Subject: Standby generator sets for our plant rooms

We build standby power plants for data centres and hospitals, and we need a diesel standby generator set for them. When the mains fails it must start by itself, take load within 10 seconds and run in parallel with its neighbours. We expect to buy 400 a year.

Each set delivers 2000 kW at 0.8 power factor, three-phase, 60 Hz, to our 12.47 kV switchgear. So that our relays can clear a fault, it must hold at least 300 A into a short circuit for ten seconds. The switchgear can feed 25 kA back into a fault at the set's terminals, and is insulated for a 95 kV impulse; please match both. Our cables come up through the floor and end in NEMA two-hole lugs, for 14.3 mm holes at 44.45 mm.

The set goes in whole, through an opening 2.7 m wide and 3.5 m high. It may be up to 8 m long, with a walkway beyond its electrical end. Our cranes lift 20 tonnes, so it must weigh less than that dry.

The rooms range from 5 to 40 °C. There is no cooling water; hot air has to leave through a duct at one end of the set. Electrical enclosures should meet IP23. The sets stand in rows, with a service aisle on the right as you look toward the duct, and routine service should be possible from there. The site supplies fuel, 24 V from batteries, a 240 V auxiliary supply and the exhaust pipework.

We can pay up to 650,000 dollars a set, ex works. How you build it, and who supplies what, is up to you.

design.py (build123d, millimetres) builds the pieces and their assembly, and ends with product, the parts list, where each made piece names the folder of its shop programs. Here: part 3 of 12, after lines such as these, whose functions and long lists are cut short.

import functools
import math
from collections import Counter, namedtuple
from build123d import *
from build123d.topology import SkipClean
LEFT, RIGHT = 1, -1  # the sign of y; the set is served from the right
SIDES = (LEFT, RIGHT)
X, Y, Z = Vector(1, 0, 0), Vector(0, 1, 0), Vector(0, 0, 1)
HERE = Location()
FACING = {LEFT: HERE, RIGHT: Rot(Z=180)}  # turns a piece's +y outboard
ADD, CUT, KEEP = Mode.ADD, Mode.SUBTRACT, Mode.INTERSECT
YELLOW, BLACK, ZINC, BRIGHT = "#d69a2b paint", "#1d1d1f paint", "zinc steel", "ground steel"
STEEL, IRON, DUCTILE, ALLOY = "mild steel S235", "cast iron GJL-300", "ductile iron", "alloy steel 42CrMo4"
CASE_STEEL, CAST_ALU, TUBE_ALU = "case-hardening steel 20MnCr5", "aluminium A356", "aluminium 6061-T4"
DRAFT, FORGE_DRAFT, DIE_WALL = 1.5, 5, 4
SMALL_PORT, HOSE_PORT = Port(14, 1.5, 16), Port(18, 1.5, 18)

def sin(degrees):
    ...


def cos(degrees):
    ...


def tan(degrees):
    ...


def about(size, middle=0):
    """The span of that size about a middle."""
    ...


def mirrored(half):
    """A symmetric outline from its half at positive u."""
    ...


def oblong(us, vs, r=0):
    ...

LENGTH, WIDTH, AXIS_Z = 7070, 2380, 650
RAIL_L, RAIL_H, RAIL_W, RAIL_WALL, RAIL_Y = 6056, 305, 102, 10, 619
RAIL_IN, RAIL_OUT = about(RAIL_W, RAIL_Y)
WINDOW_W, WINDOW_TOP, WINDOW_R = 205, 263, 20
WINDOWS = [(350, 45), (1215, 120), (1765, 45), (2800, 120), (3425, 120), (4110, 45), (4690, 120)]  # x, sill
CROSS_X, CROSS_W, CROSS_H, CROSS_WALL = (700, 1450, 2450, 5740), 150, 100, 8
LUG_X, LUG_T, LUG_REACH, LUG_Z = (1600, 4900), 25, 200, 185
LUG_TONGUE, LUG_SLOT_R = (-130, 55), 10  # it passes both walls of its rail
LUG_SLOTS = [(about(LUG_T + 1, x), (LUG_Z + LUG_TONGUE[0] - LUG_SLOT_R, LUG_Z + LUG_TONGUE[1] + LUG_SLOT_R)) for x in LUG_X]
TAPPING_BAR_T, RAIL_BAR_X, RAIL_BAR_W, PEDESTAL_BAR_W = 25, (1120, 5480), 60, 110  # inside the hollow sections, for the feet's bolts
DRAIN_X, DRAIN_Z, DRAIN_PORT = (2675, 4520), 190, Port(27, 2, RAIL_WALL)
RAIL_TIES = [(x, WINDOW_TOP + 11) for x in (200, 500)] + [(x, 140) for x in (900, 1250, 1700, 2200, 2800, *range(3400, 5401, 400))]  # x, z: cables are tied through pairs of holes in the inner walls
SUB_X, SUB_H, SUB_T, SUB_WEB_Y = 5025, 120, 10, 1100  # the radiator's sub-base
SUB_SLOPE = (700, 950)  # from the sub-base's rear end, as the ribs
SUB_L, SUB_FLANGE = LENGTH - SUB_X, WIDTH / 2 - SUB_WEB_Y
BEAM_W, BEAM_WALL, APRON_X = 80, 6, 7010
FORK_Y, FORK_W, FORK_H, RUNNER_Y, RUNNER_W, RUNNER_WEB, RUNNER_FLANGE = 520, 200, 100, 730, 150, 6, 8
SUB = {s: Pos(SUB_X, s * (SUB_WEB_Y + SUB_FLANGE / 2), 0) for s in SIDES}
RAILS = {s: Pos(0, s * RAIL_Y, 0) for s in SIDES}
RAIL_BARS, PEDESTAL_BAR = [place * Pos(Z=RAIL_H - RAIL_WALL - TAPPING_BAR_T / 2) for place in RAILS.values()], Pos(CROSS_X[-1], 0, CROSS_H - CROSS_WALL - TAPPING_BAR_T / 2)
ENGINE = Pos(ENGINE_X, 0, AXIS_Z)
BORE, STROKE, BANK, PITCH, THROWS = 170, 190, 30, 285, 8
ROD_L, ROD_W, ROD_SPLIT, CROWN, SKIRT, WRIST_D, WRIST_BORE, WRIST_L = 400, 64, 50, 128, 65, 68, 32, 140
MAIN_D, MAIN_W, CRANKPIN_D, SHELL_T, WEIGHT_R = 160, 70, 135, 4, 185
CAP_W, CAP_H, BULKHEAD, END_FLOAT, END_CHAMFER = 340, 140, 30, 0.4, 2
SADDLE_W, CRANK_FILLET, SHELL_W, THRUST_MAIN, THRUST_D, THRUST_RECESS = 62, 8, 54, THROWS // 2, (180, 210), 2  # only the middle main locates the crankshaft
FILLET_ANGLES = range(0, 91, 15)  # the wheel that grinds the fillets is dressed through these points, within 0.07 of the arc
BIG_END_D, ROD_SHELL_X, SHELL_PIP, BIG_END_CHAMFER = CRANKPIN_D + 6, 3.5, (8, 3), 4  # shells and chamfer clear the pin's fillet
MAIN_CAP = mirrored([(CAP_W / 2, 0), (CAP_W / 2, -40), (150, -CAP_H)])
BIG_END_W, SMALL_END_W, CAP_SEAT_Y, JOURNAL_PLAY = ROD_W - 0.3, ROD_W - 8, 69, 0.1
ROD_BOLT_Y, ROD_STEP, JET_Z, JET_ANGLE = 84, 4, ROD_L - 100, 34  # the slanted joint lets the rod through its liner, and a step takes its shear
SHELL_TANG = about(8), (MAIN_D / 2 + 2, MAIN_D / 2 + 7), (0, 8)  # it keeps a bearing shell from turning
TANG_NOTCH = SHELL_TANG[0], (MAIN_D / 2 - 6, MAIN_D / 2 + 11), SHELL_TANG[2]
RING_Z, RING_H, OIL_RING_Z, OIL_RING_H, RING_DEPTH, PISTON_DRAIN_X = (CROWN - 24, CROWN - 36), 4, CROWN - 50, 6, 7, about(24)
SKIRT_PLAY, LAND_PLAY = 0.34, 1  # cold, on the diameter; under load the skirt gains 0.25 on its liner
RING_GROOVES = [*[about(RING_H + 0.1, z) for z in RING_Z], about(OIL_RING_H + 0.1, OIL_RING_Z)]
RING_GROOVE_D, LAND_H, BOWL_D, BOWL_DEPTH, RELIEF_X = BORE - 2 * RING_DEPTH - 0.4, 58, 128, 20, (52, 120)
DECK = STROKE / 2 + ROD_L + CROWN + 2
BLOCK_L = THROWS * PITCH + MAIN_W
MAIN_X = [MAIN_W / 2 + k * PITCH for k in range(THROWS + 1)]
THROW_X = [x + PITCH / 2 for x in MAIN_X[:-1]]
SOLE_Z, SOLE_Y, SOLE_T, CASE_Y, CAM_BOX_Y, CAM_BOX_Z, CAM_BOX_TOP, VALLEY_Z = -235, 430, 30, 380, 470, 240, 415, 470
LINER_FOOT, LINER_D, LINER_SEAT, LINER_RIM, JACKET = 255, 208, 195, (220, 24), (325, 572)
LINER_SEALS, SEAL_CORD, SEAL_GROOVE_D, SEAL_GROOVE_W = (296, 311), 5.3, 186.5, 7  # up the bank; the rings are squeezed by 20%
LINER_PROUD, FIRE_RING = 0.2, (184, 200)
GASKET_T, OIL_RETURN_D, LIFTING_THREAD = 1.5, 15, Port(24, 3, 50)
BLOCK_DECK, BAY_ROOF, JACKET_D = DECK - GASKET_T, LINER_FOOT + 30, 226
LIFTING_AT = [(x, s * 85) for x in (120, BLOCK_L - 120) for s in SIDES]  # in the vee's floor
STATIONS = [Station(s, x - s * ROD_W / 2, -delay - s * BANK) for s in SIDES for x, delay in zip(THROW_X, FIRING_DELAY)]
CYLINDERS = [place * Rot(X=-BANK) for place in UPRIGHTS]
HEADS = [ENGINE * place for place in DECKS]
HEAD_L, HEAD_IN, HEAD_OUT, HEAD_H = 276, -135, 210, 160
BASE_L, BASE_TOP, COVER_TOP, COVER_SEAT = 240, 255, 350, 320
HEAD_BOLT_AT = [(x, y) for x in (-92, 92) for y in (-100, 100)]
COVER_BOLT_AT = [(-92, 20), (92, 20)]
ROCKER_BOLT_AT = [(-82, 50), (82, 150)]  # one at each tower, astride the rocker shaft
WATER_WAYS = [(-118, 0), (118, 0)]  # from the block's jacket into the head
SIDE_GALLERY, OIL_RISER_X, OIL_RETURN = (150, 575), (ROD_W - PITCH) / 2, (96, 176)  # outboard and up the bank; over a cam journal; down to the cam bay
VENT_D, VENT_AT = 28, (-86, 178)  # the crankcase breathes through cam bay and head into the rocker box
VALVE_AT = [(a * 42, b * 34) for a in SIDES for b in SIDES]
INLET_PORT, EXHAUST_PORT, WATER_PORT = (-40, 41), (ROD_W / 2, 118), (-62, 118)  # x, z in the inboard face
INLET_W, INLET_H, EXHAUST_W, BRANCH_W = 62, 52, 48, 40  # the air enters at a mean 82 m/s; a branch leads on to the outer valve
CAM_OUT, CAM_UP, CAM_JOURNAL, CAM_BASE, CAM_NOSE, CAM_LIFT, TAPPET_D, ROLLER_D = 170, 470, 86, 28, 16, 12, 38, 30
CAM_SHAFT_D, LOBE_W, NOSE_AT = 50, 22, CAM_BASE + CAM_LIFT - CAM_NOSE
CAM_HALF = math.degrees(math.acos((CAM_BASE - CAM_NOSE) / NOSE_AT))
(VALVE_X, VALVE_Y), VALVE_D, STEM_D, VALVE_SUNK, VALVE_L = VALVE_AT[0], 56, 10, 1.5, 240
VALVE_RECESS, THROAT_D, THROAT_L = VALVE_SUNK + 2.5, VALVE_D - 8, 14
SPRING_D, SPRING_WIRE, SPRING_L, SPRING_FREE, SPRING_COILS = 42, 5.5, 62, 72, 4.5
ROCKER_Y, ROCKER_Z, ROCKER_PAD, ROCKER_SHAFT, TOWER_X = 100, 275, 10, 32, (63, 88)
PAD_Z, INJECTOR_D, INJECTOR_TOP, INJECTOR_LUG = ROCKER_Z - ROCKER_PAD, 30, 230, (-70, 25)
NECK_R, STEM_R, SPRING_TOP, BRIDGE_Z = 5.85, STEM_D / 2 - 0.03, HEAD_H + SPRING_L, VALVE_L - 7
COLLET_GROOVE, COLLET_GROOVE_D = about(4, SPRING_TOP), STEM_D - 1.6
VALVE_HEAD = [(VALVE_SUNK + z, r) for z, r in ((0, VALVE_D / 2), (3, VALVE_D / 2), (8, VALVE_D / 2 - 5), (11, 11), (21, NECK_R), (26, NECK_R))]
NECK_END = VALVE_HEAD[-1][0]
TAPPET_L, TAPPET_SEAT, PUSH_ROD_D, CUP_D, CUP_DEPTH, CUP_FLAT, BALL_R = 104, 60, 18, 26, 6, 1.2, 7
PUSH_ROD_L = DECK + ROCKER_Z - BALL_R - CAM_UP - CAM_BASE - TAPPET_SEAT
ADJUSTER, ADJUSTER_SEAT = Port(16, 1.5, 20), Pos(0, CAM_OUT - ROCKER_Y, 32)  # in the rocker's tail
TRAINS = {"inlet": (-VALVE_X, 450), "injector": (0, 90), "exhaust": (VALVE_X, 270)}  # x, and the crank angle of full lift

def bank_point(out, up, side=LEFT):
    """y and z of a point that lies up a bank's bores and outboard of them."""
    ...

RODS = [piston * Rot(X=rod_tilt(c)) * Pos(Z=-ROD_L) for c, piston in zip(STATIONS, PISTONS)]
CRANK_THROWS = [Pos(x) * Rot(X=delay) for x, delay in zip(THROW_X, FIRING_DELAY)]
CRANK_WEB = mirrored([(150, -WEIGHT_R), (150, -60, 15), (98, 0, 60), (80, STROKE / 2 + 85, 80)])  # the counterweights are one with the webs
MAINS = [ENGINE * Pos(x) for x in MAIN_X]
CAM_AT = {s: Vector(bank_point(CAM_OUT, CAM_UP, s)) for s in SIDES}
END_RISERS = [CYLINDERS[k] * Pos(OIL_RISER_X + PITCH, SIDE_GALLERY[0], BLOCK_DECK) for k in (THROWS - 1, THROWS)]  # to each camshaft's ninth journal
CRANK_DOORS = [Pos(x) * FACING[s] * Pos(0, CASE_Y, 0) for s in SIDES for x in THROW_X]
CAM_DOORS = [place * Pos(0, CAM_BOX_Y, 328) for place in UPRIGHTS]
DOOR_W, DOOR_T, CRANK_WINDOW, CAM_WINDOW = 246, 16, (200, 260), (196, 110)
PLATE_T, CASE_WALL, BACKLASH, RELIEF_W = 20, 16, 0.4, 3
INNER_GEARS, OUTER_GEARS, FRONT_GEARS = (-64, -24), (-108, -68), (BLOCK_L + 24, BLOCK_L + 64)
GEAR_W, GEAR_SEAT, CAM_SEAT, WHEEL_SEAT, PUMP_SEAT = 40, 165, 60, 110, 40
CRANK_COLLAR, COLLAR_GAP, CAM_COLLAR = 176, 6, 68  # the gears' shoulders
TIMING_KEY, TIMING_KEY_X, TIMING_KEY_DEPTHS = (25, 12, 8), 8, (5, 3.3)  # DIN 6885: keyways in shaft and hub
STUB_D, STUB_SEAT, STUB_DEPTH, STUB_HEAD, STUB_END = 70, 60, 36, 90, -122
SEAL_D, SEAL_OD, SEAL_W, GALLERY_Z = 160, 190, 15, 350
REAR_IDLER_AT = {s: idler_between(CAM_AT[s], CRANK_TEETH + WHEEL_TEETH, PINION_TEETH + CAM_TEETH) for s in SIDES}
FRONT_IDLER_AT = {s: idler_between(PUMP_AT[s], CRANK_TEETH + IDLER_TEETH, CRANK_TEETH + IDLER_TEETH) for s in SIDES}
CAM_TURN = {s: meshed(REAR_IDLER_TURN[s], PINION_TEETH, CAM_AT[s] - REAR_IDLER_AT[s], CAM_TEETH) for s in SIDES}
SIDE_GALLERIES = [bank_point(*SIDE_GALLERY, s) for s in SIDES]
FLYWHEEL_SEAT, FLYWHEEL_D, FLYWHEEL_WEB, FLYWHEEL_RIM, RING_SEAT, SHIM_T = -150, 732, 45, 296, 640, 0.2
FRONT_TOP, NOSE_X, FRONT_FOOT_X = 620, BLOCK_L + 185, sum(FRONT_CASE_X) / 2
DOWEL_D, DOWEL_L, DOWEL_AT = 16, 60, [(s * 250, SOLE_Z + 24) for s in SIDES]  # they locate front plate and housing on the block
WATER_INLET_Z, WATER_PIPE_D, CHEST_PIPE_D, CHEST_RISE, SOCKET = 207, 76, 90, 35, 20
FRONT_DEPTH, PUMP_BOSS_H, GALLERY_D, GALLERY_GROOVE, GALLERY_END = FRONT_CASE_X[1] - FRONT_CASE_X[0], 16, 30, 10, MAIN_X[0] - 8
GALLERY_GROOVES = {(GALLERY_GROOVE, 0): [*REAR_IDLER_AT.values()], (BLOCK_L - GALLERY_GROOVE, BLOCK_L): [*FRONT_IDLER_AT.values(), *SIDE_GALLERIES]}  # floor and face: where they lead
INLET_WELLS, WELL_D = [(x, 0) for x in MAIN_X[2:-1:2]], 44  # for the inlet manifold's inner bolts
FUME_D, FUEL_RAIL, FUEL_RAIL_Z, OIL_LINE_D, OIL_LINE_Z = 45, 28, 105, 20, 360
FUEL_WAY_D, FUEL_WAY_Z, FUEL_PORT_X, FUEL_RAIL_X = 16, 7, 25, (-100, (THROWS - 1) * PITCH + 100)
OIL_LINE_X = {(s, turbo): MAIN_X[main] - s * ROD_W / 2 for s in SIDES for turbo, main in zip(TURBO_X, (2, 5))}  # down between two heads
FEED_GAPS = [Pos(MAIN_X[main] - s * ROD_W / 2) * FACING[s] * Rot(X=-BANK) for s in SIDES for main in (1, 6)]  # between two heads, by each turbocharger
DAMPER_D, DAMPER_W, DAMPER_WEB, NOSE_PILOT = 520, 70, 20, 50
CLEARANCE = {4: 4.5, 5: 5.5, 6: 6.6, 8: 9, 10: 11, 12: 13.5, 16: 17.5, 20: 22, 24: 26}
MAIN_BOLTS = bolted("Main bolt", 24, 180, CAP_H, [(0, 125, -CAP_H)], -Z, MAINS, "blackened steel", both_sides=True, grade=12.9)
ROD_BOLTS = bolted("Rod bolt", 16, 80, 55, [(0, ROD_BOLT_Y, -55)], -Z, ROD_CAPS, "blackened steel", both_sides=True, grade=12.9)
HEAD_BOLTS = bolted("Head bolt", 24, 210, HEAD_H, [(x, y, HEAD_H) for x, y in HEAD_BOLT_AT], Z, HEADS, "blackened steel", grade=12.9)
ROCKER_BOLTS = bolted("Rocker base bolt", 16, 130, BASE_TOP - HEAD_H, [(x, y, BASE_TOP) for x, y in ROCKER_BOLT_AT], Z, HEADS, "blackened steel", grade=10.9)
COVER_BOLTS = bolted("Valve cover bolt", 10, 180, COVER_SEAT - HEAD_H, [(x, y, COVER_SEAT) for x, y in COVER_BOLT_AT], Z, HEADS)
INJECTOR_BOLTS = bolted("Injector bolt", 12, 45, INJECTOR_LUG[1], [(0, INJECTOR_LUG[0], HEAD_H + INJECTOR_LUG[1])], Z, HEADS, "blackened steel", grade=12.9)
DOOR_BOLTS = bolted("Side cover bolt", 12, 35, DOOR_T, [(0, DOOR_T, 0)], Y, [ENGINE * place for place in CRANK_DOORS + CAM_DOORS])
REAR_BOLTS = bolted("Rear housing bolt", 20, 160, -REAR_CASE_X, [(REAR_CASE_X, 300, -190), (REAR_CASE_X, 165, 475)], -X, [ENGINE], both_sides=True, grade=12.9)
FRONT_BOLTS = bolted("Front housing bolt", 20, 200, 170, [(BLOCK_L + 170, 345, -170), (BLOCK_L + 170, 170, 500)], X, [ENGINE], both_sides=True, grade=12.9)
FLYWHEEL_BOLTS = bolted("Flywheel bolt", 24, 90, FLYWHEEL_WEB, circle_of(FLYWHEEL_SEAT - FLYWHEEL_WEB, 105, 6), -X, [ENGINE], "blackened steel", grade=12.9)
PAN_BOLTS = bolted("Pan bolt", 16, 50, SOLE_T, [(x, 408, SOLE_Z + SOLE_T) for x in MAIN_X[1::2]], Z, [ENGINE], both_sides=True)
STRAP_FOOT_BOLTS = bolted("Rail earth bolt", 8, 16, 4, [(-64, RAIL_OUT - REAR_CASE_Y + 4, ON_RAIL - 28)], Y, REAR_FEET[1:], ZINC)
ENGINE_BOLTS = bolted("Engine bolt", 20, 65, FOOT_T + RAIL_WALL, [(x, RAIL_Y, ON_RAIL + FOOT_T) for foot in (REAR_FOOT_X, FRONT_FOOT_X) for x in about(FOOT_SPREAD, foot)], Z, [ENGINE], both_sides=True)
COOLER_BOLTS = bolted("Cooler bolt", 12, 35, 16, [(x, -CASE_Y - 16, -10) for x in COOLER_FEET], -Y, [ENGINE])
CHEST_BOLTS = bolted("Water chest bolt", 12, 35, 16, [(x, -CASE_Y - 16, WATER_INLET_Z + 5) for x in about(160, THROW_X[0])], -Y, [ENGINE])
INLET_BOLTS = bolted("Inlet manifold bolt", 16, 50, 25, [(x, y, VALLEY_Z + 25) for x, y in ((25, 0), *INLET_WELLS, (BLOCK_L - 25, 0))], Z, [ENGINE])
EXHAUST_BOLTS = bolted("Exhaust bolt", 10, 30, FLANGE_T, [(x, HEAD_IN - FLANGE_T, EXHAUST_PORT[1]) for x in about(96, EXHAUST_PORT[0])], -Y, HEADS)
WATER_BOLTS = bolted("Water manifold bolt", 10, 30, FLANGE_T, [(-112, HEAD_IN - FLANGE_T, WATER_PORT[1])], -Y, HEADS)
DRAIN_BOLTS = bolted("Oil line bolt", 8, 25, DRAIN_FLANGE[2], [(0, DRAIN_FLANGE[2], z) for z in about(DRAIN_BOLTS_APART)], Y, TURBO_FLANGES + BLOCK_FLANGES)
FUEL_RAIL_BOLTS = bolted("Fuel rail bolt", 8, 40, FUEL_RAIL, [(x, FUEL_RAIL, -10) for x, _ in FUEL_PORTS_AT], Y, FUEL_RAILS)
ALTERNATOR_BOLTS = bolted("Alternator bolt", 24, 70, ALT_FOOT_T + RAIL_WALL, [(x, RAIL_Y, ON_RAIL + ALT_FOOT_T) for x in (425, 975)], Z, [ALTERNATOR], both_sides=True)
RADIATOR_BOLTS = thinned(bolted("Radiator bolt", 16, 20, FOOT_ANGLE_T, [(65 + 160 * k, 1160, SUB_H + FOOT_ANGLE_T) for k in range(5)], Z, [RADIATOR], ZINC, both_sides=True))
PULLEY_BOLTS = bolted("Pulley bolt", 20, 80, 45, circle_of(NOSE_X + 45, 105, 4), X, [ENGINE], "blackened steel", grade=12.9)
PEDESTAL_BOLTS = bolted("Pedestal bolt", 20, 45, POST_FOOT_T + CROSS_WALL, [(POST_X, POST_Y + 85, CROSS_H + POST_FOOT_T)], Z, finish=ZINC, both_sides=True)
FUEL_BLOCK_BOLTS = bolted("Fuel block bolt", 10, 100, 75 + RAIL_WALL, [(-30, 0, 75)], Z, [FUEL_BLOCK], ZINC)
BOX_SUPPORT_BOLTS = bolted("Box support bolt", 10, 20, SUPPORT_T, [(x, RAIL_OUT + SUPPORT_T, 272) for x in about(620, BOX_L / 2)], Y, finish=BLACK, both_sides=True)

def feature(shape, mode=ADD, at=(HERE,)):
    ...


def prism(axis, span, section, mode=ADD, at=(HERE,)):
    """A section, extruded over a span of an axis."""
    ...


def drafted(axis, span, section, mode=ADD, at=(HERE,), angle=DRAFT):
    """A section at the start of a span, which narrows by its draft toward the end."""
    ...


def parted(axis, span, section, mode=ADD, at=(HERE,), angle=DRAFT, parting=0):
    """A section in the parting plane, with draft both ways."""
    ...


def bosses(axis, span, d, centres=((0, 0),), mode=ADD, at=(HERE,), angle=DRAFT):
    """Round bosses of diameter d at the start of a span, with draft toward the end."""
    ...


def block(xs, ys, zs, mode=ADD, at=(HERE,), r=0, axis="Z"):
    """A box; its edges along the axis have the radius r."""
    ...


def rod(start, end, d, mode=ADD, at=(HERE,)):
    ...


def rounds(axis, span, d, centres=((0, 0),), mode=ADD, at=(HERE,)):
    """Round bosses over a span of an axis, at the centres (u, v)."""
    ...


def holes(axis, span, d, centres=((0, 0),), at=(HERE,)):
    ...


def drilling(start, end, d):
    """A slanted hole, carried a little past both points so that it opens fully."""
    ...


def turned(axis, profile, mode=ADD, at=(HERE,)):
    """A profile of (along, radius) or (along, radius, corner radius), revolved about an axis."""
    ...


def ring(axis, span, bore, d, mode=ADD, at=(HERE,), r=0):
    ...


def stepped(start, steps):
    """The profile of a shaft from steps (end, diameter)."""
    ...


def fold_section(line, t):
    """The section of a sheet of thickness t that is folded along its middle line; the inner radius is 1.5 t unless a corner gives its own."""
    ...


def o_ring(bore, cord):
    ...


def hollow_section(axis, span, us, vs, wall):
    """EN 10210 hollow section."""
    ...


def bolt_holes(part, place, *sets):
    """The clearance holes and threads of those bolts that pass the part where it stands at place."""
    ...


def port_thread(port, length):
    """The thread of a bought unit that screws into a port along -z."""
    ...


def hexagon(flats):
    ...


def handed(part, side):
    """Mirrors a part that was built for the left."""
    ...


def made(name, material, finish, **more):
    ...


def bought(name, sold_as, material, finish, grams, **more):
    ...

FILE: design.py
# ---- Base
def rail(side):
    with BuildPart() as part:
        hollow_section("X", (0, RAIL_L), about(RAIL_W), (0, RAIL_H), RAIL_WALL)
        for k, (x, sill) in enumerate(WINDOWS):  # the rearmost takes a tow bar and goes right through
            block(about(WINDOW_W, x), (0 if k else -RAIL_W, RAIL_W), (sill, WINDOW_TOP), CUT, r=WINDOW_R, axis="Y")
        for xs, zs in LUG_SLOTS:
            block(xs, about(RAIL_W), zs, CUT, r=LUG_SLOT_R, axis="Y")
        holes("Z", (0, RAIL_WALL), 22, [(x, 0) for x, _ in WINDOWS])  # for the site's isolators
        holes("Y", (-RAIL_W, 0), 6, [(x, z) for x, middle in RAIL_TIES for z in about(14, middle)])
        if side == RIGHT:
            turned("Y", stepped(-RAIL_W, [(0, 44), (RAIL_W, DRAIN_PORT.d)]), CUT, [Pos(x, 0, DRAIN_Z) for x in DRAIN_X])  # for a drain's hose, and for its valve
        handed(part, side)
        bolt_holes(part, RAILS[side], ENGINE_BOLTS, ALTERNATOR_BOLTS, BOX_SUPPORT_BOLTS, FUEL_BLOCK_BOLTS, STRAP_FOOT_BOLTS)
    return part.part


@made("Left rail", STEEL, BLACK)
def make_left_rail():
    return rail(LEFT)


@made("Right rail", STEEL, BLACK)
def make_right_rail():
    return rail(RIGHT)


@made("Cross member", STEEL, BLACK)
def make_cross_member():
    with BuildPart() as part:
        hollow_section("Y", about(2 * RAIL_IN), about(CROSS_W), (0, CROSS_H), CROSS_WALL)
        bolt_holes(part, Pos(CROSS_X[-1]), PEDESTAL_BOLTS)
    return part.part


@made("Rail bar", STEEL, BLACK)
def make_rail_bar():
    with BuildPart() as part:
        block(RAIL_BAR_X, about(RAIL_BAR_W), about(TAPPING_BAR_T))
        bolt_holes(part, RAIL_BARS[1], ENGINE_BOLTS, ALTERNATOR_BOLTS, FUEL_BLOCK_BOLTS)
    return part.part


@made("Pedestal bar", STEEL, BLACK)
def make_pedestal_bar():
    with BuildPart() as part:
        block(about(PEDESTAL_BAR_W), about(2 * RAIL_IN - 30), about(TAPPING_BAR_T))
        bolt_holes(part, PEDESTAL_BAR, PEDESTAL_BOLTS)
    return part.part


@made("Lifting lug", "structural steel S355", BLACK)
def make_lifting_lug():
    with BuildPart() as part:
        prism("X", about(LUG_T), [(0, -160), (LUG_REACH, -40, 75), (LUG_REACH, 85, 75), (0, 85)])
        block(about(LUG_T), (-RAIL_W, 0), LUG_TONGUE)
        holes("X", about(LUG_T), 70, [(LUG_REACH - 80, 10)])
    return part.part


@bought("Drain valve", "drain ball valve M27 x 2", "brass CW617N", ZINC, 450, threads=[{"male": True, "d": 27, "pitch": 2, "from": [0, 0, 0], "to": [0, -14, 0]}])
def make_drain_valve():
    with BuildPart() as part:
        turned("Y", stepped(-14, [(0, 27), (45, 42), (62, 30)]))
        block(about(14), about(14, 24), (0, 32))
        block(about(18), (14, 75), (32, 36), r=6)
        holes("Y", (-14, 62), 18)
    return part.part


def side_beam_cap_section():
    high, low = RAIL_H - SUB_T / 2, SUB_H - SUB_T / 2
    return fold_section([(0, high), (SUB_SLOPE[0], high), (SUB_SLOPE[1], low), (SUB_L, low)], SUB_T)


def side_beam(side):
    """The web, with the sole folded outboard; the cap lies on its upper edge."""
    high, low, web = RAIL_H - SUB_T / 2, SUB_H - SUB_T / 2, (SUB_T - SUB_FLANGE) / 2
    with BuildPart() as part:
        prism("X", (0, SUB_L), fold_section([(web, RAIL_H), (web, SUB_T / 2), (SUB_FLANGE / 2, SUB_T / 2)], SUB_T))
        prism("Y", about(SUB_FLANGE), [(0, 0), (SUB_L, 0), (SUB_L, low), (SUB_SLOPE[1], low), (SUB_SLOPE[0], high), (0, high)], KEEP)
        prism("Y", about(SUB_FLANGE), side_beam_cap_section(), CUT)
        handed(part, side)
    return part.part


@made("Left side beam", STEEL, BLACK)
def make_left_side_beam():
    return side_beam(LEFT)


@made("Right side beam", STEEL, BLACK)
def make_right_side_beam():
    return side_beam(RIGHT)


def side_beam_cap(side):
    with BuildPart() as part:
        prism("Y", about(SUB_FLANGE), side_beam_cap_section())
        bolt_holes(part, SUB[side], RADIATOR_BOLTS)
    return part.part


@made("Left beam cap", STEEL, BLACK)
def make_left_beam_cap():
    return side_beam_cap(LEFT)


@made("Right beam cap", STEEL, BLACK)
def make_right_beam_cap():
    return side_beam_cap(RIGHT)


def beam_rib(height):
    """Its inner corner is clipped to clear the side beam's fold."""
    inner, outer = about(SUB_FLANGE - SUB_T)
    with BuildPart() as part:
        prism("X", about(SUB_T), [(inner, SUB_T, -18), (outer, SUB_T), (outer, height - SUB_T), (inner, height - SUB_T)])
    return part.part


@made("Tall rib", STEEL, BLACK)
def make_tall_rib():
    return beam_rib(RAIL_H)


@made("Short rib", STEEL, BLACK)
def make_short_rib():
    return beam_rib(SUB_H)


@made("Outrigger", STEEL, BLACK)
def make_outrigger():
    half = SUB_T / 2
    with BuildPart() as part:
        prism("Y", about(SUB_WEB_Y - RAIL_OUT), fold_section([(BEAM_W, half), (half, half), (half, RAIL_H - 15), (BEAM_W, RAIL_H - 15)], SUB_T))
    return part.part


@made("Radiator beam", STEEL, BLACK)
def make_radiator_beam():
    with BuildPart() as part:
        hollow_section("Y", about(2 * SUB_WEB_Y), (0, BEAM_W), (0, SUB_H), BEAM_WALL)
    return part.part


@made("Fork pocket", STEEL, BLACK)
def make_fork_pocket():
    with BuildPart() as part:
        hollow_section("X", (0, LENGTH - RAIL_L - BEAM_W), about(FORK_W), (0, FORK_H), BEAM_WALL)
    return part.part


@made("Runner", STEEL, BLACK)
def make_runner():
    half, web, top = RUNNER_W / 2, RUNNER_WEB / 2, FORK_H - RUNNER_FLANGE
    with BuildPart() as part:
        prism("X", (0, LENGTH - RAIL_L - BEAM_W), mirrored([(half, 0), (half, RUNNER_FLANGE), (web, RUNNER_FLANGE), (web, top), (half, top), (half, FORK_H)]))
    return part.part


@made("Apron", STEEL, BLACK)
def make_apron():
    with BuildPart() as part:
        block((0, SUB_T), about(2 * SUB_WEB_Y), (0, SUB_H))
        for y, width in ((FORK_Y, FORK_W), (RUNNER_Y, RUNNER_W)):
            block((0, SUB_T), about(width), (0, FORK_H), CUT, [Pos(Y=s * y) for s in SIDES])
    return part.part


# ---- Engine: block and running gear
def gallery_groove(to):
    start, end = Vector(0, GALLERY_Z), Vector(to)
    along = (end - start).normalized() * 10
    return [(*tuple(p + Z.cross(along) * s)[:2], 8) for p, s in ((start - along, 1), (start - along, -1), (end + along, -1), (end + along, 1))]


def block_casting():
    bays = [Pos(x) for x in THROW_X]
    low, high = about(28, WATER_INLET_Z)
    with BuildPart() as part:
        prism("X", (0, BLOCK_L), mirrored([
            (SOLE_Y, SOLE_Z), (SOLE_Y, SOLE_Z + SOLE_T), (CASE_Y, SOLE_Z + SOLE_T), (CASE_Y, CAM_BOX_Z), (CAM_BOX_Y, CAM_BOX_Z), (CAM_BOX_Y, CAM_BOX_TOP),
            bank_point(HEAD_OUT, BLOCK_DECK), bank_point(HEAD_IN, BLOCK_DECK), (115, VALLEY_Z, 20)]))
        # crank bays, with the bearing saddles in their bulkheads
        prism("X", about(PITCH - BULKHEAD), mirrored([(CASE_Y - 24, SOLE_Z), (CASE_Y - 24, 165, 20), bank_point(130, BAY_ROOF), (0, BAY_ROOF / cos(BANK), 60)]), CUT, bays)
        prism("X", about(SADDLE_W), mirrored([(CAP_W / 2 + 25, -60), (CAP_W / 2 + 25, 60, 20), (60, 115, 20)]), at=[Pos(x) for x in MAIN_X])
        block((0, BLOCK_L), about(CAP_W), (SOLE_Z, 0), CUT)
        holes("X", (0, BLOCK_L), MAIN_D - 4)
        # liner seats and water jackets
        turned("Z", stepped(LINER_FOOT - 30, [(JACKET[0], LINER_SEAT - 10), (JACKET[1], JACKET_D), (DECK, LINER_D - 10)]), CUT, CYLINDERS)
        bosses("Z", (JACKET[0], JACKET[0] - 20), LINER_SEAT + 5, mode=CUT, at=CYLINDERS, angle=25)  # leads the seal rings in
        for side in SIDES:
            prism("X", (THROW_X[0], THROW_X[-1]), [(*bank_point(y, z, side), 10) for y, z, _ in oblong(about(190), (JACKET[0] + 5, JACKET[1] - 20))], CUT)
        block(about(2 * WATER_WAYS[1][0] + 16), about(28), (JACKET[1] - 34, JACKET[1] - 10), CUT, CYLINDERS)
        block((THROW_X[0], THROW_X[-1]), about(310), (385, VALLEY_Z - 20), CUT, r=10, axis="X")  # joins the two jackets under the vee
        rounds("Z", (380, VALLEY_Z), WELL_D, INLET_WELLS)
        prism("X", about(100, THROW_X[0]), [(-CASE_Y, low), (-CASE_Y, high), (-292, high, 10), bank_point(100, 365, RIGHT), bank_point(100, 330, RIGHT), (-275, low, 20)], CUT)
        # cam bays, their oil drains, and the side windows, each with a bridge for its cover's bolt
        holes("X", about(PITCH - 40), CAM_JOURNAL + 8, CAM_AT.values(), bays)
        for side in SIDES:
            prism("X", about(40, 88), [(side * y, z, r) for y, z, r in ((318, 160, 0), (346, 160, 0), (346, 255, 20), (385, 300, 0), (355, 315, 0), (318, 268, 40))], CUT, bays)
        block(about(CAM_WINDOW[0]), (-105, 0), about(CAM_WINDOW[1]), CUT, CAM_DOORS, r=20, axis="Y")
        block(about(CRANK_WINDOW[0]), (-30, 0), about(CRANK_WINDOW[1]), CUT, CRANK_DOORS, r=60, axis="Y")
        block(about(30), (-24, 0), about(CAM_WINDOW[1]), at=CAM_DOORS)
        block(about(30), (-24, 0), about(CRANK_WINDOW[1]), at=CRANK_DOORS)
    return part.part


@made("Block", IRON, YELLOW)
def make_block():
    mains = [Pos(x) for x in MAIN_X]
    with BuildPart() as part:
        add(block_casting())
        holes("X", (0, BLOCK_L), MAIN_D + 2 * SHELL_T)
        block(*TANG_NOTCH, CUT, mains, r=4)
        turned("Z", stepped(LINER_FOOT - 30, [(JACKET[0], LINER_SEAT), (DECK - LINER_RIM[1], LINER_D), (DECK, LINER_RIM[0])]), CUT, CYLINDERS)
        holes("Z", (JACKET[1] - 15, DECK), 12, WATER_WAYS, CYLINDERS)
        holes("X", (0, BLOCK_L), CAM_JOURNAL, CAM_AT.values())  # the journals run in the iron, without bushes
        holes("Z", (CAM_UP, DECK), TAPPET_D, [(x, CAM_OUT) for x, _ in TRAINS.values()], CYLINDERS)
        # The main gallery feeds the main bearings. Grooves under the end plates lead to the idlers, and to the side galleries, which feed tappets, cam journals, heads and turbochargers.
        holes("X", (GALLERY_END, BLOCK_L), GALLERY_D, [(0, GALLERY_Z)])
        holes("Z", (0, GALLERY_Z), 12, at=mains)
        holes("X", (0, GALLERY_END), 10, [(0, GALLERY_Z)])
        for span, ends in GALLERY_GROOVES.items():
            for end in ends:
                prism("X", sorted(span), gallery_groove(end), CUT)
        holes("Z", (CAM_UP, DECK), 8, [(OIL_RISER_X, SIDE_GALLERY[0])], CYLINDERS)
        turned("Z", stepped(CAM_UP - BLOCK_DECK, [(-SMALL_PORT.depth, 8), (0, SMALL_PORT.d)]), CUT, END_RISERS)
        holes("Z", (SIDE_GALLERY[1], DECK), SMALL_PORT.d, [(0, SIDE_GALLERY[0])], FEED_GAPS)
        holes("Z", (CAM_UP, DECK), OIL_RETURN_D, [OIL_RETURN], CYLINDERS)
        holes("Z", (CAM_UP + 55, DECK), VENT_D, [VENT_AT], CYLINDERS)
        turned("Y", stepped(-80, [(-12, OIL_RETURN_D), (0, OIL_LINE_D + 0.5)]), CUT, [Pos(x, s * CAM_BOX_Y, OIL_LINE_Z) * FACING[s] for (s, _), x in OIL_LINE_X.items()])
        holes("X", (0, STUB_DEPTH), STUB_SEAT, REAR_IDLER_AT.values())
        holes("X", (BLOCK_L - STUB_DEPTH, BLOCK_L), STUB_SEAT, FRONT_IDLER_AT.values())
        holes("X", about(DOWEL_L + 4, BLOCK_L + PLATE_T / 2), DOWEL_D, DOWEL_AT)
        holes("Z", (VALLEY_Z - LIFTING_THREAD.depth, VALLEY_Z), LIFTING_THREAD.d, LIFTING_AT)
        bolt_holes(part, ENGINE, MAIN_BOLTS, HEAD_BOLTS, DOOR_BOLTS, PAN_BOLTS, REAR_BOLTS, FRONT_BOLTS, COOLER_BOLTS, CHEST_BOLTS, INLET_BOLTS, DRAIN_BOLTS)
        with SkipClean():  # the side galleries, bay by bay
            for bay in zip([GALLERY_END, *MAIN_X[1:-1]], [*MAIN_X[1:-1], BLOCK_L]):
                holes("X", bay, 18, SIDE_GALLERIES)
    return part.part


def main_cap(thrust):
    with BuildPart() as part:
        prism("X", about(SADDLE_W), MAIN_CAP)
        holes("X", about(SADDLE_W), MAIN_D + 2 * SHELL_T)
        if thrust:
            holes("X", about(2 * THRUST_RECESS, SADDLE_W / 2), THRUST_D[1] + 0.4, at=FACING.values())
        block(*TANG_NOTCH, CUT, [Rot(X=180)], r=4)
        bolt_holes(part, MAINS[0], MAIN_BOLTS)
    return part.part


@made("Main cap", DUCTILE, "cast iron")
def make_main_cap():
    return main_cap(False)


@made("Thrust cap", DUCTILE, "cast iron")
def make_thrust_cap():
    return main_cap(True)


@bought("Thrust plate", "steel-backed half thrust washer 180 x 210 x 6", STEEL, "bronze", 220)
def make_thrust_plate():
    """It lies in the cap's recess, and the block's saddle keeps it from turning."""
    with BuildPart() as part:
        ring("X", (SADDLE_W / 2 - THRUST_RECESS, MAIN_W / 2), *THRUST_D)
        split(bisect_by=Plane.XY, keep=Keep.BOTTOM)
    return part.part


@bought("Main shell", "steel-backed half shell 160 x 168 x 54", STEEL, "bronze", 440)
def make_main_shell():
    with BuildPart() as part:
        ring("X", about(SHELL_W), MAIN_D, MAIN_D + 2 * SHELL_T)
        holes("X", about(14), MAIN_D + 3)  # oil groove
        split(bisect_by=Plane.XY)
        holes("Z", (0, MAIN_D), 12)
        block(*SHELL_TANG)
    return part.part


def journal_fillet(web, way, d):
    """The end of a journal's profile, at the face of a web that lies along way."""
    r = (d - JOURNAL_PLAY) / 2
    arc = [(web - way * CRANK_FILLET * (1 - sin(a)), r + CRANK_FILLET * (1 - cos(a))) for a in FILLET_ANGLES]
    return [*arc, (web + way, r + CRANK_FILLET), (web + way, 0)]


def key_plan(x):
    """The timing key of a gear that begins at x."""
    length, width, _ = TIMING_KEY
    return oblong((x + TIMING_KEY_X, x + TIMING_KEY_X + length), about(width), width / 2 - 0.05)


def key_seat(x, d):
    prism("Z", (d / 2 - TIMING_KEY_DEPTHS[0], d / 2 + 1), key_plan(x), CUT)


@bought("Timing key", "parallel key DIN 6885 A 12 x 8 x 25", "steel C45", BRIGHT, 17)
def make_timing_key():
    with BuildPart() as part:
        prism("Z", (0, TIMING_KEY[2]), key_plan(-TIMING_KEY_X))
    return part.part


@made("Crankshaft", ALLOY, BRIGHT)
def make_crankshaft():
    """Pins and journals run into the webs with nitrided fillets."""
    throw, half = STROKE / 2, (MAIN_W + END_FLOAT) / 2
    webs = [place * turn for place in CRANK_THROWS for turn in FACING.values()]
    rear = stepped(FLYWHEEL_SEAT, [(OUTER_GEARS[0] - 2, SEAL_D), (OUTER_GEARS[1], GEAR_SEAT + 0.08), (-COLLAR_GAP, CRANK_COLLAR), (0, MAIN_D - JOURNAL_PLAY)])
    front = stepped(NOSE_X, [(FRONT_GEARS[1] + 2, SEAL_D), (FRONT_GEARS[0], GEAR_SEAT + 0.08), (BLOCK_L + COLLAR_GAP, CRANK_COLLAR), (BLOCK_L, MAIN_D - JOURNAL_PLAY)])
    with BuildPart() as part:
        prism("X", (ROD_W, PITCH / 2 - half), CRANK_WEB, at=webs)
        rounds("X", (0, BLOCK_L), 2 * WEIGHT_R, mode=KEEP)
        turned("X", mirrored(journal_fillet(ROD_W, 1, CRANKPIN_D)), at=[place * Pos(Z=throw) for place in CRANK_THROWS])
        turned("X", mirrored(journal_fillet(half, 1, MAIN_D)), at=[Pos(x) for x in MAIN_X[1:-1]])
        turned("X", rear[:-2] + journal_fillet(MAIN_X[0] + half, 1, MAIN_D))
        turned("X", front[:-2] + journal_fillet(MAIN_X[-1] - half, -1, MAIN_D))
        ends = part.edges().group_by(Axis.X)
        chamfer(ends[0] + ends[-1], END_CHAMFER)
        for x in (OUTER_GEARS[0], FRONT_GEARS[0]):
            key_seat(x, GEAR_SEAT)
        rod((-PITCH / 2, 0, -MAIN_D / 2 - 5), (3 - ROD_W / 2, 0, throw + CRANKPIN_D / 2 + 5), 10, CUT, webs)  # oil, from a journal to each rod
        holes("X", (NOSE_X - 14, NOSE_X), NOSE_PILOT)
        bolt_holes(part, ENGINE, FLYWHEEL_BOLTS, PULLEY_BOLTS)
    return part.part


@made("Liner", IRON, "cast iron")
def make_liner():
    """Its top stands proud of the deck under the fire ring; the taper in its foot closes the piston rings."""
    rim, under, land = LINER_RIM[0] / 2 - 0.2, -LINER_RIM[1], JACKET[1] - DECK
    foot, top, step = LINER_FOOT - DECK, LINER_PROUD - GASKET_T, FIRE_RING[1] / 2
    with BuildPart() as part:
        turned("Z", [(top, BORE / 2), (top, step), (-GASKET_T, step), (-GASKET_T, rim), (under, rim), (under, LINER_D / 2 - 0.03), (land, LINER_D / 2 - 0.03), (land - 10, LINER_SEAT / 2 - 0.03),
                     (foot + 4, LINER_SEAT / 2 - 0.03), (foot, LINER_SEAT / 2 - 2), (foot, BORE / 2 + 5), (foot + 18, BORE / 2)])
        ring("Z", about(SEAL_GROOVE_W), SEAL_GROOVE_D, LINER_D, CUT, [Pos(Z=z - DECK) for z in LINER_SEALS])
    return part.part


@bought("Liner seal", "O-ring 186 x 5.3", "rubber FKM", "black rubber", 25)
def make_liner_seal():
    return o_ring(SEAL_GROOVE_D, SEAL_CORD)


def piston_room():
    """What the die's centre core forms under the crown."""
    width, roof = ROD_W - 2, 86
    with BuildPart() as part:
        prism("X", about(width), mirrored([(70, -SKIRT), (65, roof, 14)]))
        prism("Y", about(BORE), mirrored([(width / 2, -SKIRT), (width / 2 - (SKIRT + roof) * tan(1), roof)]), KEEP)
        turned("Z", [(-SKIRT, 0), (-SKIRT, BORE / 2 - 8), (-46, BORE / 2 - 10, -3), (-46, 0)])
    return part.part


def piston_gallery():
    """A salt core forms it behind the rings; the rod's jet fills it with oil."""
    with BuildPart() as part:
        turned("Z", [(66, 48, -4), (92, 45, -4), (92, 67, -4), (66, 64, -4)])
    return part.part


def piston_relief():
    """What a slide of the die forms round an eye of the pin."""
    with BuildPart() as part:
        drafted("X", (RELIEF_X[1], RELIEF_X[0]), oblong(about(128), (-40, 64), 14), angle=2)
        bosses("X", RELIEF_X, 98, mode=CUT, angle=2)
        block(RELIEF_X, about(BORE), (-50, 0), CUT)
        prism("Y", about(BORE), [(RELIEF_X[1], 0), (RELIEF_X[0], 0), (RELIEF_X[0], 2.5)], CUT)
    return part.part


def piston_blank():
    """The skirt guides it; the lands run hotter, and have more play."""
    r, land = (BORE - SKIRT_PLAY) / 2, (BORE - LAND_PLAY) / 2
    with BuildPart() as part:
        # the bowl gives a compression ratio of 14.6
        turned("Z", [(CROWN - BOWL_DEPTH, 0), (CROWN - BOWL_DEPTH, BOWL_D / 2, -8), (CROWN, BOWL_D / 2), (CROWN, land), (CROWN - LAND_H + 2, land), (CROWN - LAND_H, r),
                     (-SKIRT, r, -1), (-SKIRT, 0)])
    return part.part


@made("Piston", CAST_ALU, "aluminium")
def make_piston():
    with BuildPart() as part:
        add(piston_blank())
        add([piston_room(), piston_gallery()], mode=CUT)
        feature(piston_relief(), CUT, FACING.values())
        for groove in RING_GROOVES:
            ring("Z", groove, RING_GROOVE_D, BORE, CUT)
        holes("Y", about(BORE), OIL_RING_H - 1, [(x, OIL_RING_Z) for x in PISTON_DRAIN_X])  # the scraped oil drains inward
        holes("X", about(BORE), WRIST_D)
    return part.part


@bought("Piston ring", "chromed piston ring 170 x 156 x 4, gas seal", DUCTILE, "cast iron", 100)
def make_piston_ring():
    with BuildPart() as part:
        ring("Z", about(RING_H), BORE - 2 * RING_DEPTH, BORE)
    return part.part


@bought("Oil ring", "slotted oil control piston ring 170 x 156 x 6, oil seal", DUCTILE, "cast iron", 120)
def make_oil_ring():
    with BuildPart() as part:
        ring("Z", about(OIL_RING_H), BORE - 2 * RING_DEPTH, BORE)
        ring("Z", about(OIL_RING_H - 2), BORE - 4, BORE, CUT)
        block(about(30), about(BORE), about(1.5), CUT, [Rot(Z=45 * k) for k in range(4)])
    return part.part


@made("Piston pin", CASE_STEEL, BRIGHT)
def make_piston_pin():
    with BuildPart() as part:
        ring("X", about(WRIST_L), WRIST_BORE, WRIST_D - 0.04, r=-1.5)
    return part.part


def big_end_half(height, stock, at=(HERE,)):
    """Half of a big end with its two bolt bosses, as forged, on the side of the split that height names."""
    way = math.copysign(1, height)
    half = [(ROD_BOLT_Y + 2, ROD_STEP / 2 - way * 6), (99, ROD_STEP - way * 4), (99, height + way * 4), (67, height + way * 4, 4), (42, way * 90, 38)]
    parted("X", about(BIG_END_W + 2 * stock), mirrored(half), at=at, angle=FORGE_DRAFT)


def rod_forging(stock=0):
    with BuildPart() as part:
        big_end_half(38, stock, [Rot(X=ROD_SPLIT)])
        parted("X", about(42), mirrored([(42, 55), (27, ROD_L)]), angle=FORGE_DRAFT)
        for side in SIDES:  # the shank is an H
            drafted("X", (side * 21, side * 7), mirrored([(26, 115, 15), (17, ROD_L - 65, 15)]), CUT, angle=2 * FORGE_DRAFT)
            bosses("X", (0, side * (SMALL_END_W / 2 + stock)), 100, [(0, ROD_L)], angle=FORGE_DRAFT)
    return part.part

def rod_joint(beyond):
    """The stepped joint, and what lies so far beyond it."""
    return mirrored([(ROD_BOLT_Y, 0), (ROD_BOLT_Y, ROD_STEP), (110, ROD_STEP), (110, beyond)])


def big_end_section():
    """The shells' seat, chamfered toward the crank's web."""
    r, flank = BIG_END_D / 2, -BIG_END_W / 2
    return [(flank - 1, 0), (flank - 1, r + BIG_END_CHAMFER + 1), (flank + BIG_END_CHAMFER, r), (1 - flank, r), (1 - flank, 0)]


def big_end_bore(crown):
    """A hole in the crown of each half takes its shell's pip."""
    turned("X", big_end_section(), CUT)
    holes("Z", (0, BIG_END_D / 2 + SHELL_PIP[1] + 1), SHELL_PIP[0], [(ROD_SHELL_X, 0)], [crown])


@bought("Rod shell", "steel-backed trimetal half shell 135 x 141 x 54", STEEL, "bronze", 280)
def make_rod_shell():
    with BuildPart() as part:
        ring("X", about(SHELL_W, ROD_SHELL_X), CRANKPIN_D, BIG_END_D)
        split(bisect_by=Plane.XY)
        rounds("Z", (BIG_END_D / 2 - 1, BIG_END_D / 2 + SHELL_PIP[1]), SHELL_PIP[0] - 0.2, [(ROD_SHELL_X, 0)])
        holes("Z", (0, BIG_END_D), 6, at=[Rot(X=-ROD_SPLIT)])
    return part.part


@made("Connecting rod", ALLOY, "steel")
def make_connecting_rod():
    with BuildPart() as part:
        add(rod_forging())
        prism("X", about(ROD_W), rod_joint(-10), CUT, [Rot(X=ROD_SPLIT)])
        big_end_bore(Rot(X=ROD_SPLIT))
        holes("X", about(ROD_W), WRIST_D - 0.12, [(0, ROD_L)])
        holes("Z", (0, JET_Z + 12), 6)
        holes("Z", (0, 80), 4, at=[Pos(Z=JET_Z) * Rot(X=JET_ANGLE)])  # an oil jet, for the crown and the pin
        bolt_holes(part, RODS[0], ROD_BOLTS._replace(seats=ROD_BOLTS.seats[:2]))
    return part.part


def rod_cap_forging(stock=0):
    with BuildPart() as part:
        big_end_half(-ROD_BOLTS.grip, stock)
    return part.part


@made("Rod cap", ALLOY, "steel")
def make_rod_cap():
    with BuildPart() as part:
        add(rod_cap_forging())
        prism("X", about(ROD_W), rod_joint(10), CUT)
        block(about(ROD_W), (CAP_SEAT_Y, 110), (-ROD_BOLTS.grip - 10, -ROD_BOLTS.grip), CUT, FACING.values())
        big_end_bore(Rot(X=180))
        holes("Z", (-ROD_BOLTS.grip, ROD_STEP), CLEARANCE[ROD_BOLTS.d], [(0, s * ROD_BOLT_Y) for s in SIDES])
    return part.part


# ---- Engine: heads and valve gear
def lobe_section():
    base = [Vector(s * CAM_BASE * sin(CAM_HALF), CAM_BASE * cos(CAM_HALF)) for s in SIDES]
    nose = [Vector(s * CAM_NOSE * sin(CAM_HALF), NOSE_AT + CAM_NOSE * cos(CAM_HALF)) for s in SIDES]
    arcs = [Edge.make_three_point_arc(base[0], (0, -CAM_BASE), base[1]), Edge.make_three_point_arc(nose[0], (0, CAM_BASE + CAM_LIFT), nose[1])]
    return Face(Wire(arcs + [Edge.make_line(a, b) for a, b in zip(base, nose)]))


def lobe_places(side):
    return [Pos(c.x + side * x) * Rot(X=-side * BANK - (c.cycle - peak) / 2 - CAM_TURN[side]) for c in STATIONS if c.side == side for x, peak in TRAINS.values()]


def camshaft(side):
    with BuildPart() as part:
        turned("X", stepped(INNER_GEARS[0], [(INNER_GEARS[1], CAM_SEAT + 0.08), (END_FLOAT / 2, CAM_COLLAR), (MAIN_W - 15, CAM_JOURNAL - 0.1), (BLOCK_L - MAIN_W + 15, CAM_SHAFT_D),
                                             (BLOCK_L - END_FLOAT / 2, CAM_JOURNAL - 0.1)]))
        chamfer(part.edges().group_by(Axis.X)[0], END_CHAMFER)
        key_seat(INNER_GEARS[0], CAM_SEAT)
        rounds("X", about(40), CAM_JOURNAL - 0.1, at=[Pos(x) for x in MAIN_X[1:-1]])
        prism("X", about(LOBE_W), lobe_section(), at=lobe_places(side))
    return part.part


@made("Left camshaft", ALLOY, BRIGHT)
def make_left_camshaft():
    return camshaft(LEFT)


@made("Right camshaft", ALLOY, BRIGHT)
def make_right_camshaft():
    return camshaft(RIGHT)


@bought("Roller lifter", "self-guiding roller lifter 38 x 104, roller 30 x 22", "bearing steel 100Cr6", BRIGHT, 680)
def make_roller_lifter():
    """Its cheeks straddle the lobe and keep the roller square to it."""
    axle, socket = [(0, ROLLER_D / 2)], PUSH_ROD_D / 2 + 0.05
    with BuildPart() as part:
        turned("Z", [(-2.5, 0), (-2.5, TAPPET_D / 2 - 0.03, -1), (TAPPET_L, TAPPET_D / 2 - 0.03), (TAPPET_L, socket + 5), (TAPPET_SEAT + 20, socket), (TAPPET_SEAT, socket, -socket / 2), (TAPPET_SEAT, 0)])
        block(about(LOBE_W + 1), about(TAPPET_D), (-2.5, ROLLER_D + 2), CUT)
        rounds("X", about(LOBE_W), ROLLER_D, axle)
        rounds("X", about(LOBE_W + 4), 16, axle)
    return part.part


@made("Push rod", "steel C45", BRIGHT)
def make_push_rod():
    """It lifts out through the head."""
    r, cup, top = PUSH_ROD_D / 2, BALL_R + CUP_FLAT, PUSH_ROD_L + CUP_DEPTH
    with BuildPart() as part:
        turned("Z", [(0, 0), (0, r, r - 1), (PUSH_ROD_L - 14, r), (PUSH_ROD_L - 6, CUP_D / 2), (top, CUP_D / 2), (top, 0)])
        turned("Z", [(PUSH_ROD_L, 0), (PUSH_ROD_L, cup, BALL_R), (top + BALL_R, cup), (top + BALL_R, 0)], CUT)
    return part.part


@bought("Adjusting screw", "hardened tappet screw M16 x 1.5 with ball end 14 and lock nut", ALLOY, "blackened steel", 95, threads=port_thread(ADJUSTER, ADJUSTER.depth + 2))
def make_adjusting_screw():
    """It sets the injector's height, or the valves' cold lash: 0.5 at the inlet, 1 at the exhaust."""
    ball = -ADJUSTER_SEAT.position.Z
    with BuildPart() as part:
        turned("Z", stepped(ball, [(-ADJUSTER.depth - 2, 12), (12, ADJUSTER.d)]))
        with Locations((0, 0, ball)):
            Sphere(BALL_R)
        prism("Z", (0, 8), hexagon(24))
        block(about(2.5), about(ADJUSTER.d), (9, 12), CUT)
    return part.part


def inlet_section(wall=0):
    return oblong(about(INLET_W + 2 * wall, INLET_PORT[0]), about(INLET_H + 2 * wall, INLET_PORT[1]), 10 + wall)


def head_ports(wall, mode):
    """The inlet and exhaust port, each from its two valves to the inboard face."""
    level = 52
    rise = [(wall + 8 - VALVE_Y, level), (-VALVE_Y - 12, level, 16 - wall), (HEAD_IN + 32, EXHAUST_PORT[1], 16 - wall), (HEAD_IN, EXHAUST_PORT[1])]
    prism("Y", (HEAD_IN, wall + 8 - VALVE_Y), inlet_section(wall), mode)
    prism("X", about(EXHAUST_W + 2 * wall, EXHAUST_PORT[0]), fold_section(rise, EXHAUST_W + 2 * wall), mode)
    for x, height, z in ((-VALVE_X, INLET_H, INLET_PORT[1]), (VALVE_X, EXHAUST_W, level)):
        block(about(BRANCH_W + 2 * wall, x), about(2 * VALVE_Y), about(height + 2 * wall, z), mode, r=8 + wall, axis="Y")
    rounds("Z", (0, 72 + wall), VALVE_D - 10 + 2 * wall, VALVE_AT, mode)


def head_casting():
    with BuildPart() as part:
        prism("Z", (0, HEAD_H), mirrored([(HEAD_L / 2, HEAD_IN, -6), (HEAD_L / 2, 110, 20), (BASE_L / 2, 140, 20), (BASE_L / 2, HEAD_OUT, 28)]))
        prism("Z", (14, HEAD_H - 12), mirrored([(126, HEAD_IN + 12, 12), (126, 70, 12), (60, 140, 12)]), CUT)  # water jacket
        head_ports(6, ADD)
        rounds("Z", (0, HEAD_H), 43)
        rounds("Z", (0, HEAD_H), 48, HEAD_BOLT_AT)
        rounds("Z", (90, HEAD_H), 36, ROCKER_BOLT_AT)
        rounds("Z", (70, HEAD_H), 26, VALVE_AT)
        rounds("Z", (HEAD_H - 34, HEAD_H), 26, [*COVER_BOLT_AT, (0, INJECTOR_LUG[0])])
        block(about(2 * 126), (HEAD_IN, HEAD_IN + 28), about(30, EXHAUST_PORT[1]))  # takes the manifolds' bolts
        block((-8, 26), (0, 145), about(20, FUEL_RAIL_Z + FUEL_WAY_Z))  # carries the fuel drilling across the jacket
        head_ports(0, CUT)
        rounds("Z", (0, THROAT_L - 2), THROAT_D, VALVE_AT)  # the throats are bored from the solid
        drafted("Y", (HEAD_OUT, HEAD_OUT - 8), oblong(about(130), (16, 80), 12), CUT, angle=10)
        ring("Y", (HEAD_OUT - 8, HEAD_OUT), 30, 48, at=[Pos(Z=48)])  # core plug
        holes("Z", (0, 16), 12, WATER_WAYS)
        holes("Y", (HEAD_IN, HEAD_IN + 32), 22, [WATER_PORT])
    return part.part


@made("Cylinder head", IRON, YELLOW)
def make_cylinder_head():
    seat, fuel = VALVE_D / 2, FUEL_RAIL_Z + FUEL_WAY_Z
    with BuildPart() as part:
        add(head_casting())
        turned("Z", [(0, 0), (0, seat + 0.5), (VALVE_RECESS, seat + 0.5), (VALVE_SUNK + 7, THROAT_D / 2), (THROAT_L, THROAT_D / 2), (THROAT_L, STEM_D / 2), (HEAD_H, STEM_D / 2), (HEAD_H, 0)], CUT, [Pos(*v) for v in VALVE_AT])
        turned("Z", stepped(0, [(20, 14), (HEAD_H, INJECTOR_D)]), CUT)
        holes("Z", (0, HEAD_H), 26, [(x, CAM_OUT) for x, _ in TRAINS.values()])
        drilling((FUEL_PORT_X, HEAD_OUT, fuel), (0, 0, fuel), 6)
        drilling((sum(TOWER_X) / -2, SIDE_GALLERY[0], HEAD_H), (OIL_RISER_X, SIDE_GALLERY[0], 0), 6)
        holes("Z", (0, HEAD_H), OIL_RETURN_D, [OIL_RETURN])
        holes("Z", (0, HEAD_H), VENT_D, [VENT_AT])
        bolt_holes(part, HEADS[0], HEAD_BOLTS, ROCKER_BOLTS, COVER_BOLTS, INJECTOR_BOLTS, EXHAUST_BOLTS, WATER_BOLTS, FUEL_RAIL_BOLTS)
    return part.part


@bought("Head gasket", "steel head gasket for bore 170, with soft-iron fire ring and FKM ferrules", "steel DC01", "steel", 600)
def make_head_gasket():
    """Only the fire ring on the proud liner bears the bolts' 1090 kN: 225 MPa, and 138 at the peak of firing. Rubber ferrules seal the water and oil ways."""
    carrier, ferrule = (-GASKET_T, -LINER_PROUD), 4
    ways = (OIL_RETURN_D, [*WATER_WAYS, OIL_RETURN]), (8, [(OIL_RISER_X, SIDE_GALLERY[0])]), (VENT_D, [VENT_AT])
    with BuildPart() as part:
        block(about(HEAD_L), (HEAD_IN + 1, HEAD_OUT - 1), carrier, r=10)
        holes("Z", carrier, FIRE_RING[1] + 1)
        ring("Z", (LINER_PROUD - GASKET_T, -LINER_PROUD), FIRE_RING[0], FIRE_RING[1] + 4)
        ring("Z", (LINER_PROUD - GASKET_T, 0), *FIRE_RING)
        for grow, mode in ((2 * ferrule, ADD), (0, CUT)):
            block(about(2 * VALVE_X + TAPPET_D + 2 + grow), about(TAPPET_D + 2 + grow, CAM_OUT), (-GASKET_T, 0), mode, r=(TAPPET_D + grow) / 2)
            for d, centres in ways:
                rounds("Z", (-GASKET_T, 0), d + grow, centres, mode)
        holes("Z", carrier, HEAD_BOLTS.d + 0.2, HEAD_BOLT_AT)
        holes("Z", carrier, SMALL_PORT.d + 8, [(x, SIDE_GALLERY[0]) for x in about(PITCH)])  # for the turbochargers' oil hoses
    return part.part


@bought("Screw plug", "hexagon plug M14 x 1.5 with seal", STEEL, ZINC, 30, threads=port_thread(SMALL_PORT, 11))
def make_screw_plug():
    with BuildPart() as part:
        turned("Z", stepped(-11, [(0, SMALL_PORT.d), (3, 19)]))
        prism("Z", (3, 10), hexagon(13))
    return part.part


def valve():
    with BuildPart() as part:
        turned("Z", [(VALVE_SUNK, 0), *VALVE_HEAD, (NECK_END, STEM_R), (VALVE_L, STEM_R, -0.5), (VALVE_L, 0)])
        ring("Z", COLLET_GROOVE, COLLET_GROOVE_D, STEM_D, CUT)
    return part.part


@made("Valve", "stainless steel 420", BRIGHT)
def make_valve():
    return valve()


@made("Exhaust valve", "stainless steel 310", BRIGHT)
def make_exhaust_valve():
    return valve()


@bought("Valve rotator", "valve rotator 44 with split collet clamp for stem 10", CASE_STEEL, "blackened steel", 110)
def make_valve_rotator():
    with BuildPart() as part:
        turned("Z", [(-10, STEM_R), (-10, 11), (0, 15), (0, SPRING_D / 2 + 1), (7, SPRING_D / 2 + 1, -2), (7, STEM_R)])
    return part.part


def valve_bridge_casting():
    with BuildPart() as part:
        prism("X", about(22), mirrored([(VALVE_Y + 12, 0), (VALVE_Y + 12, 18, 5), (24, 20, 8), (12, PAD_Z - BRIDGE_Z)]))
    return part.part
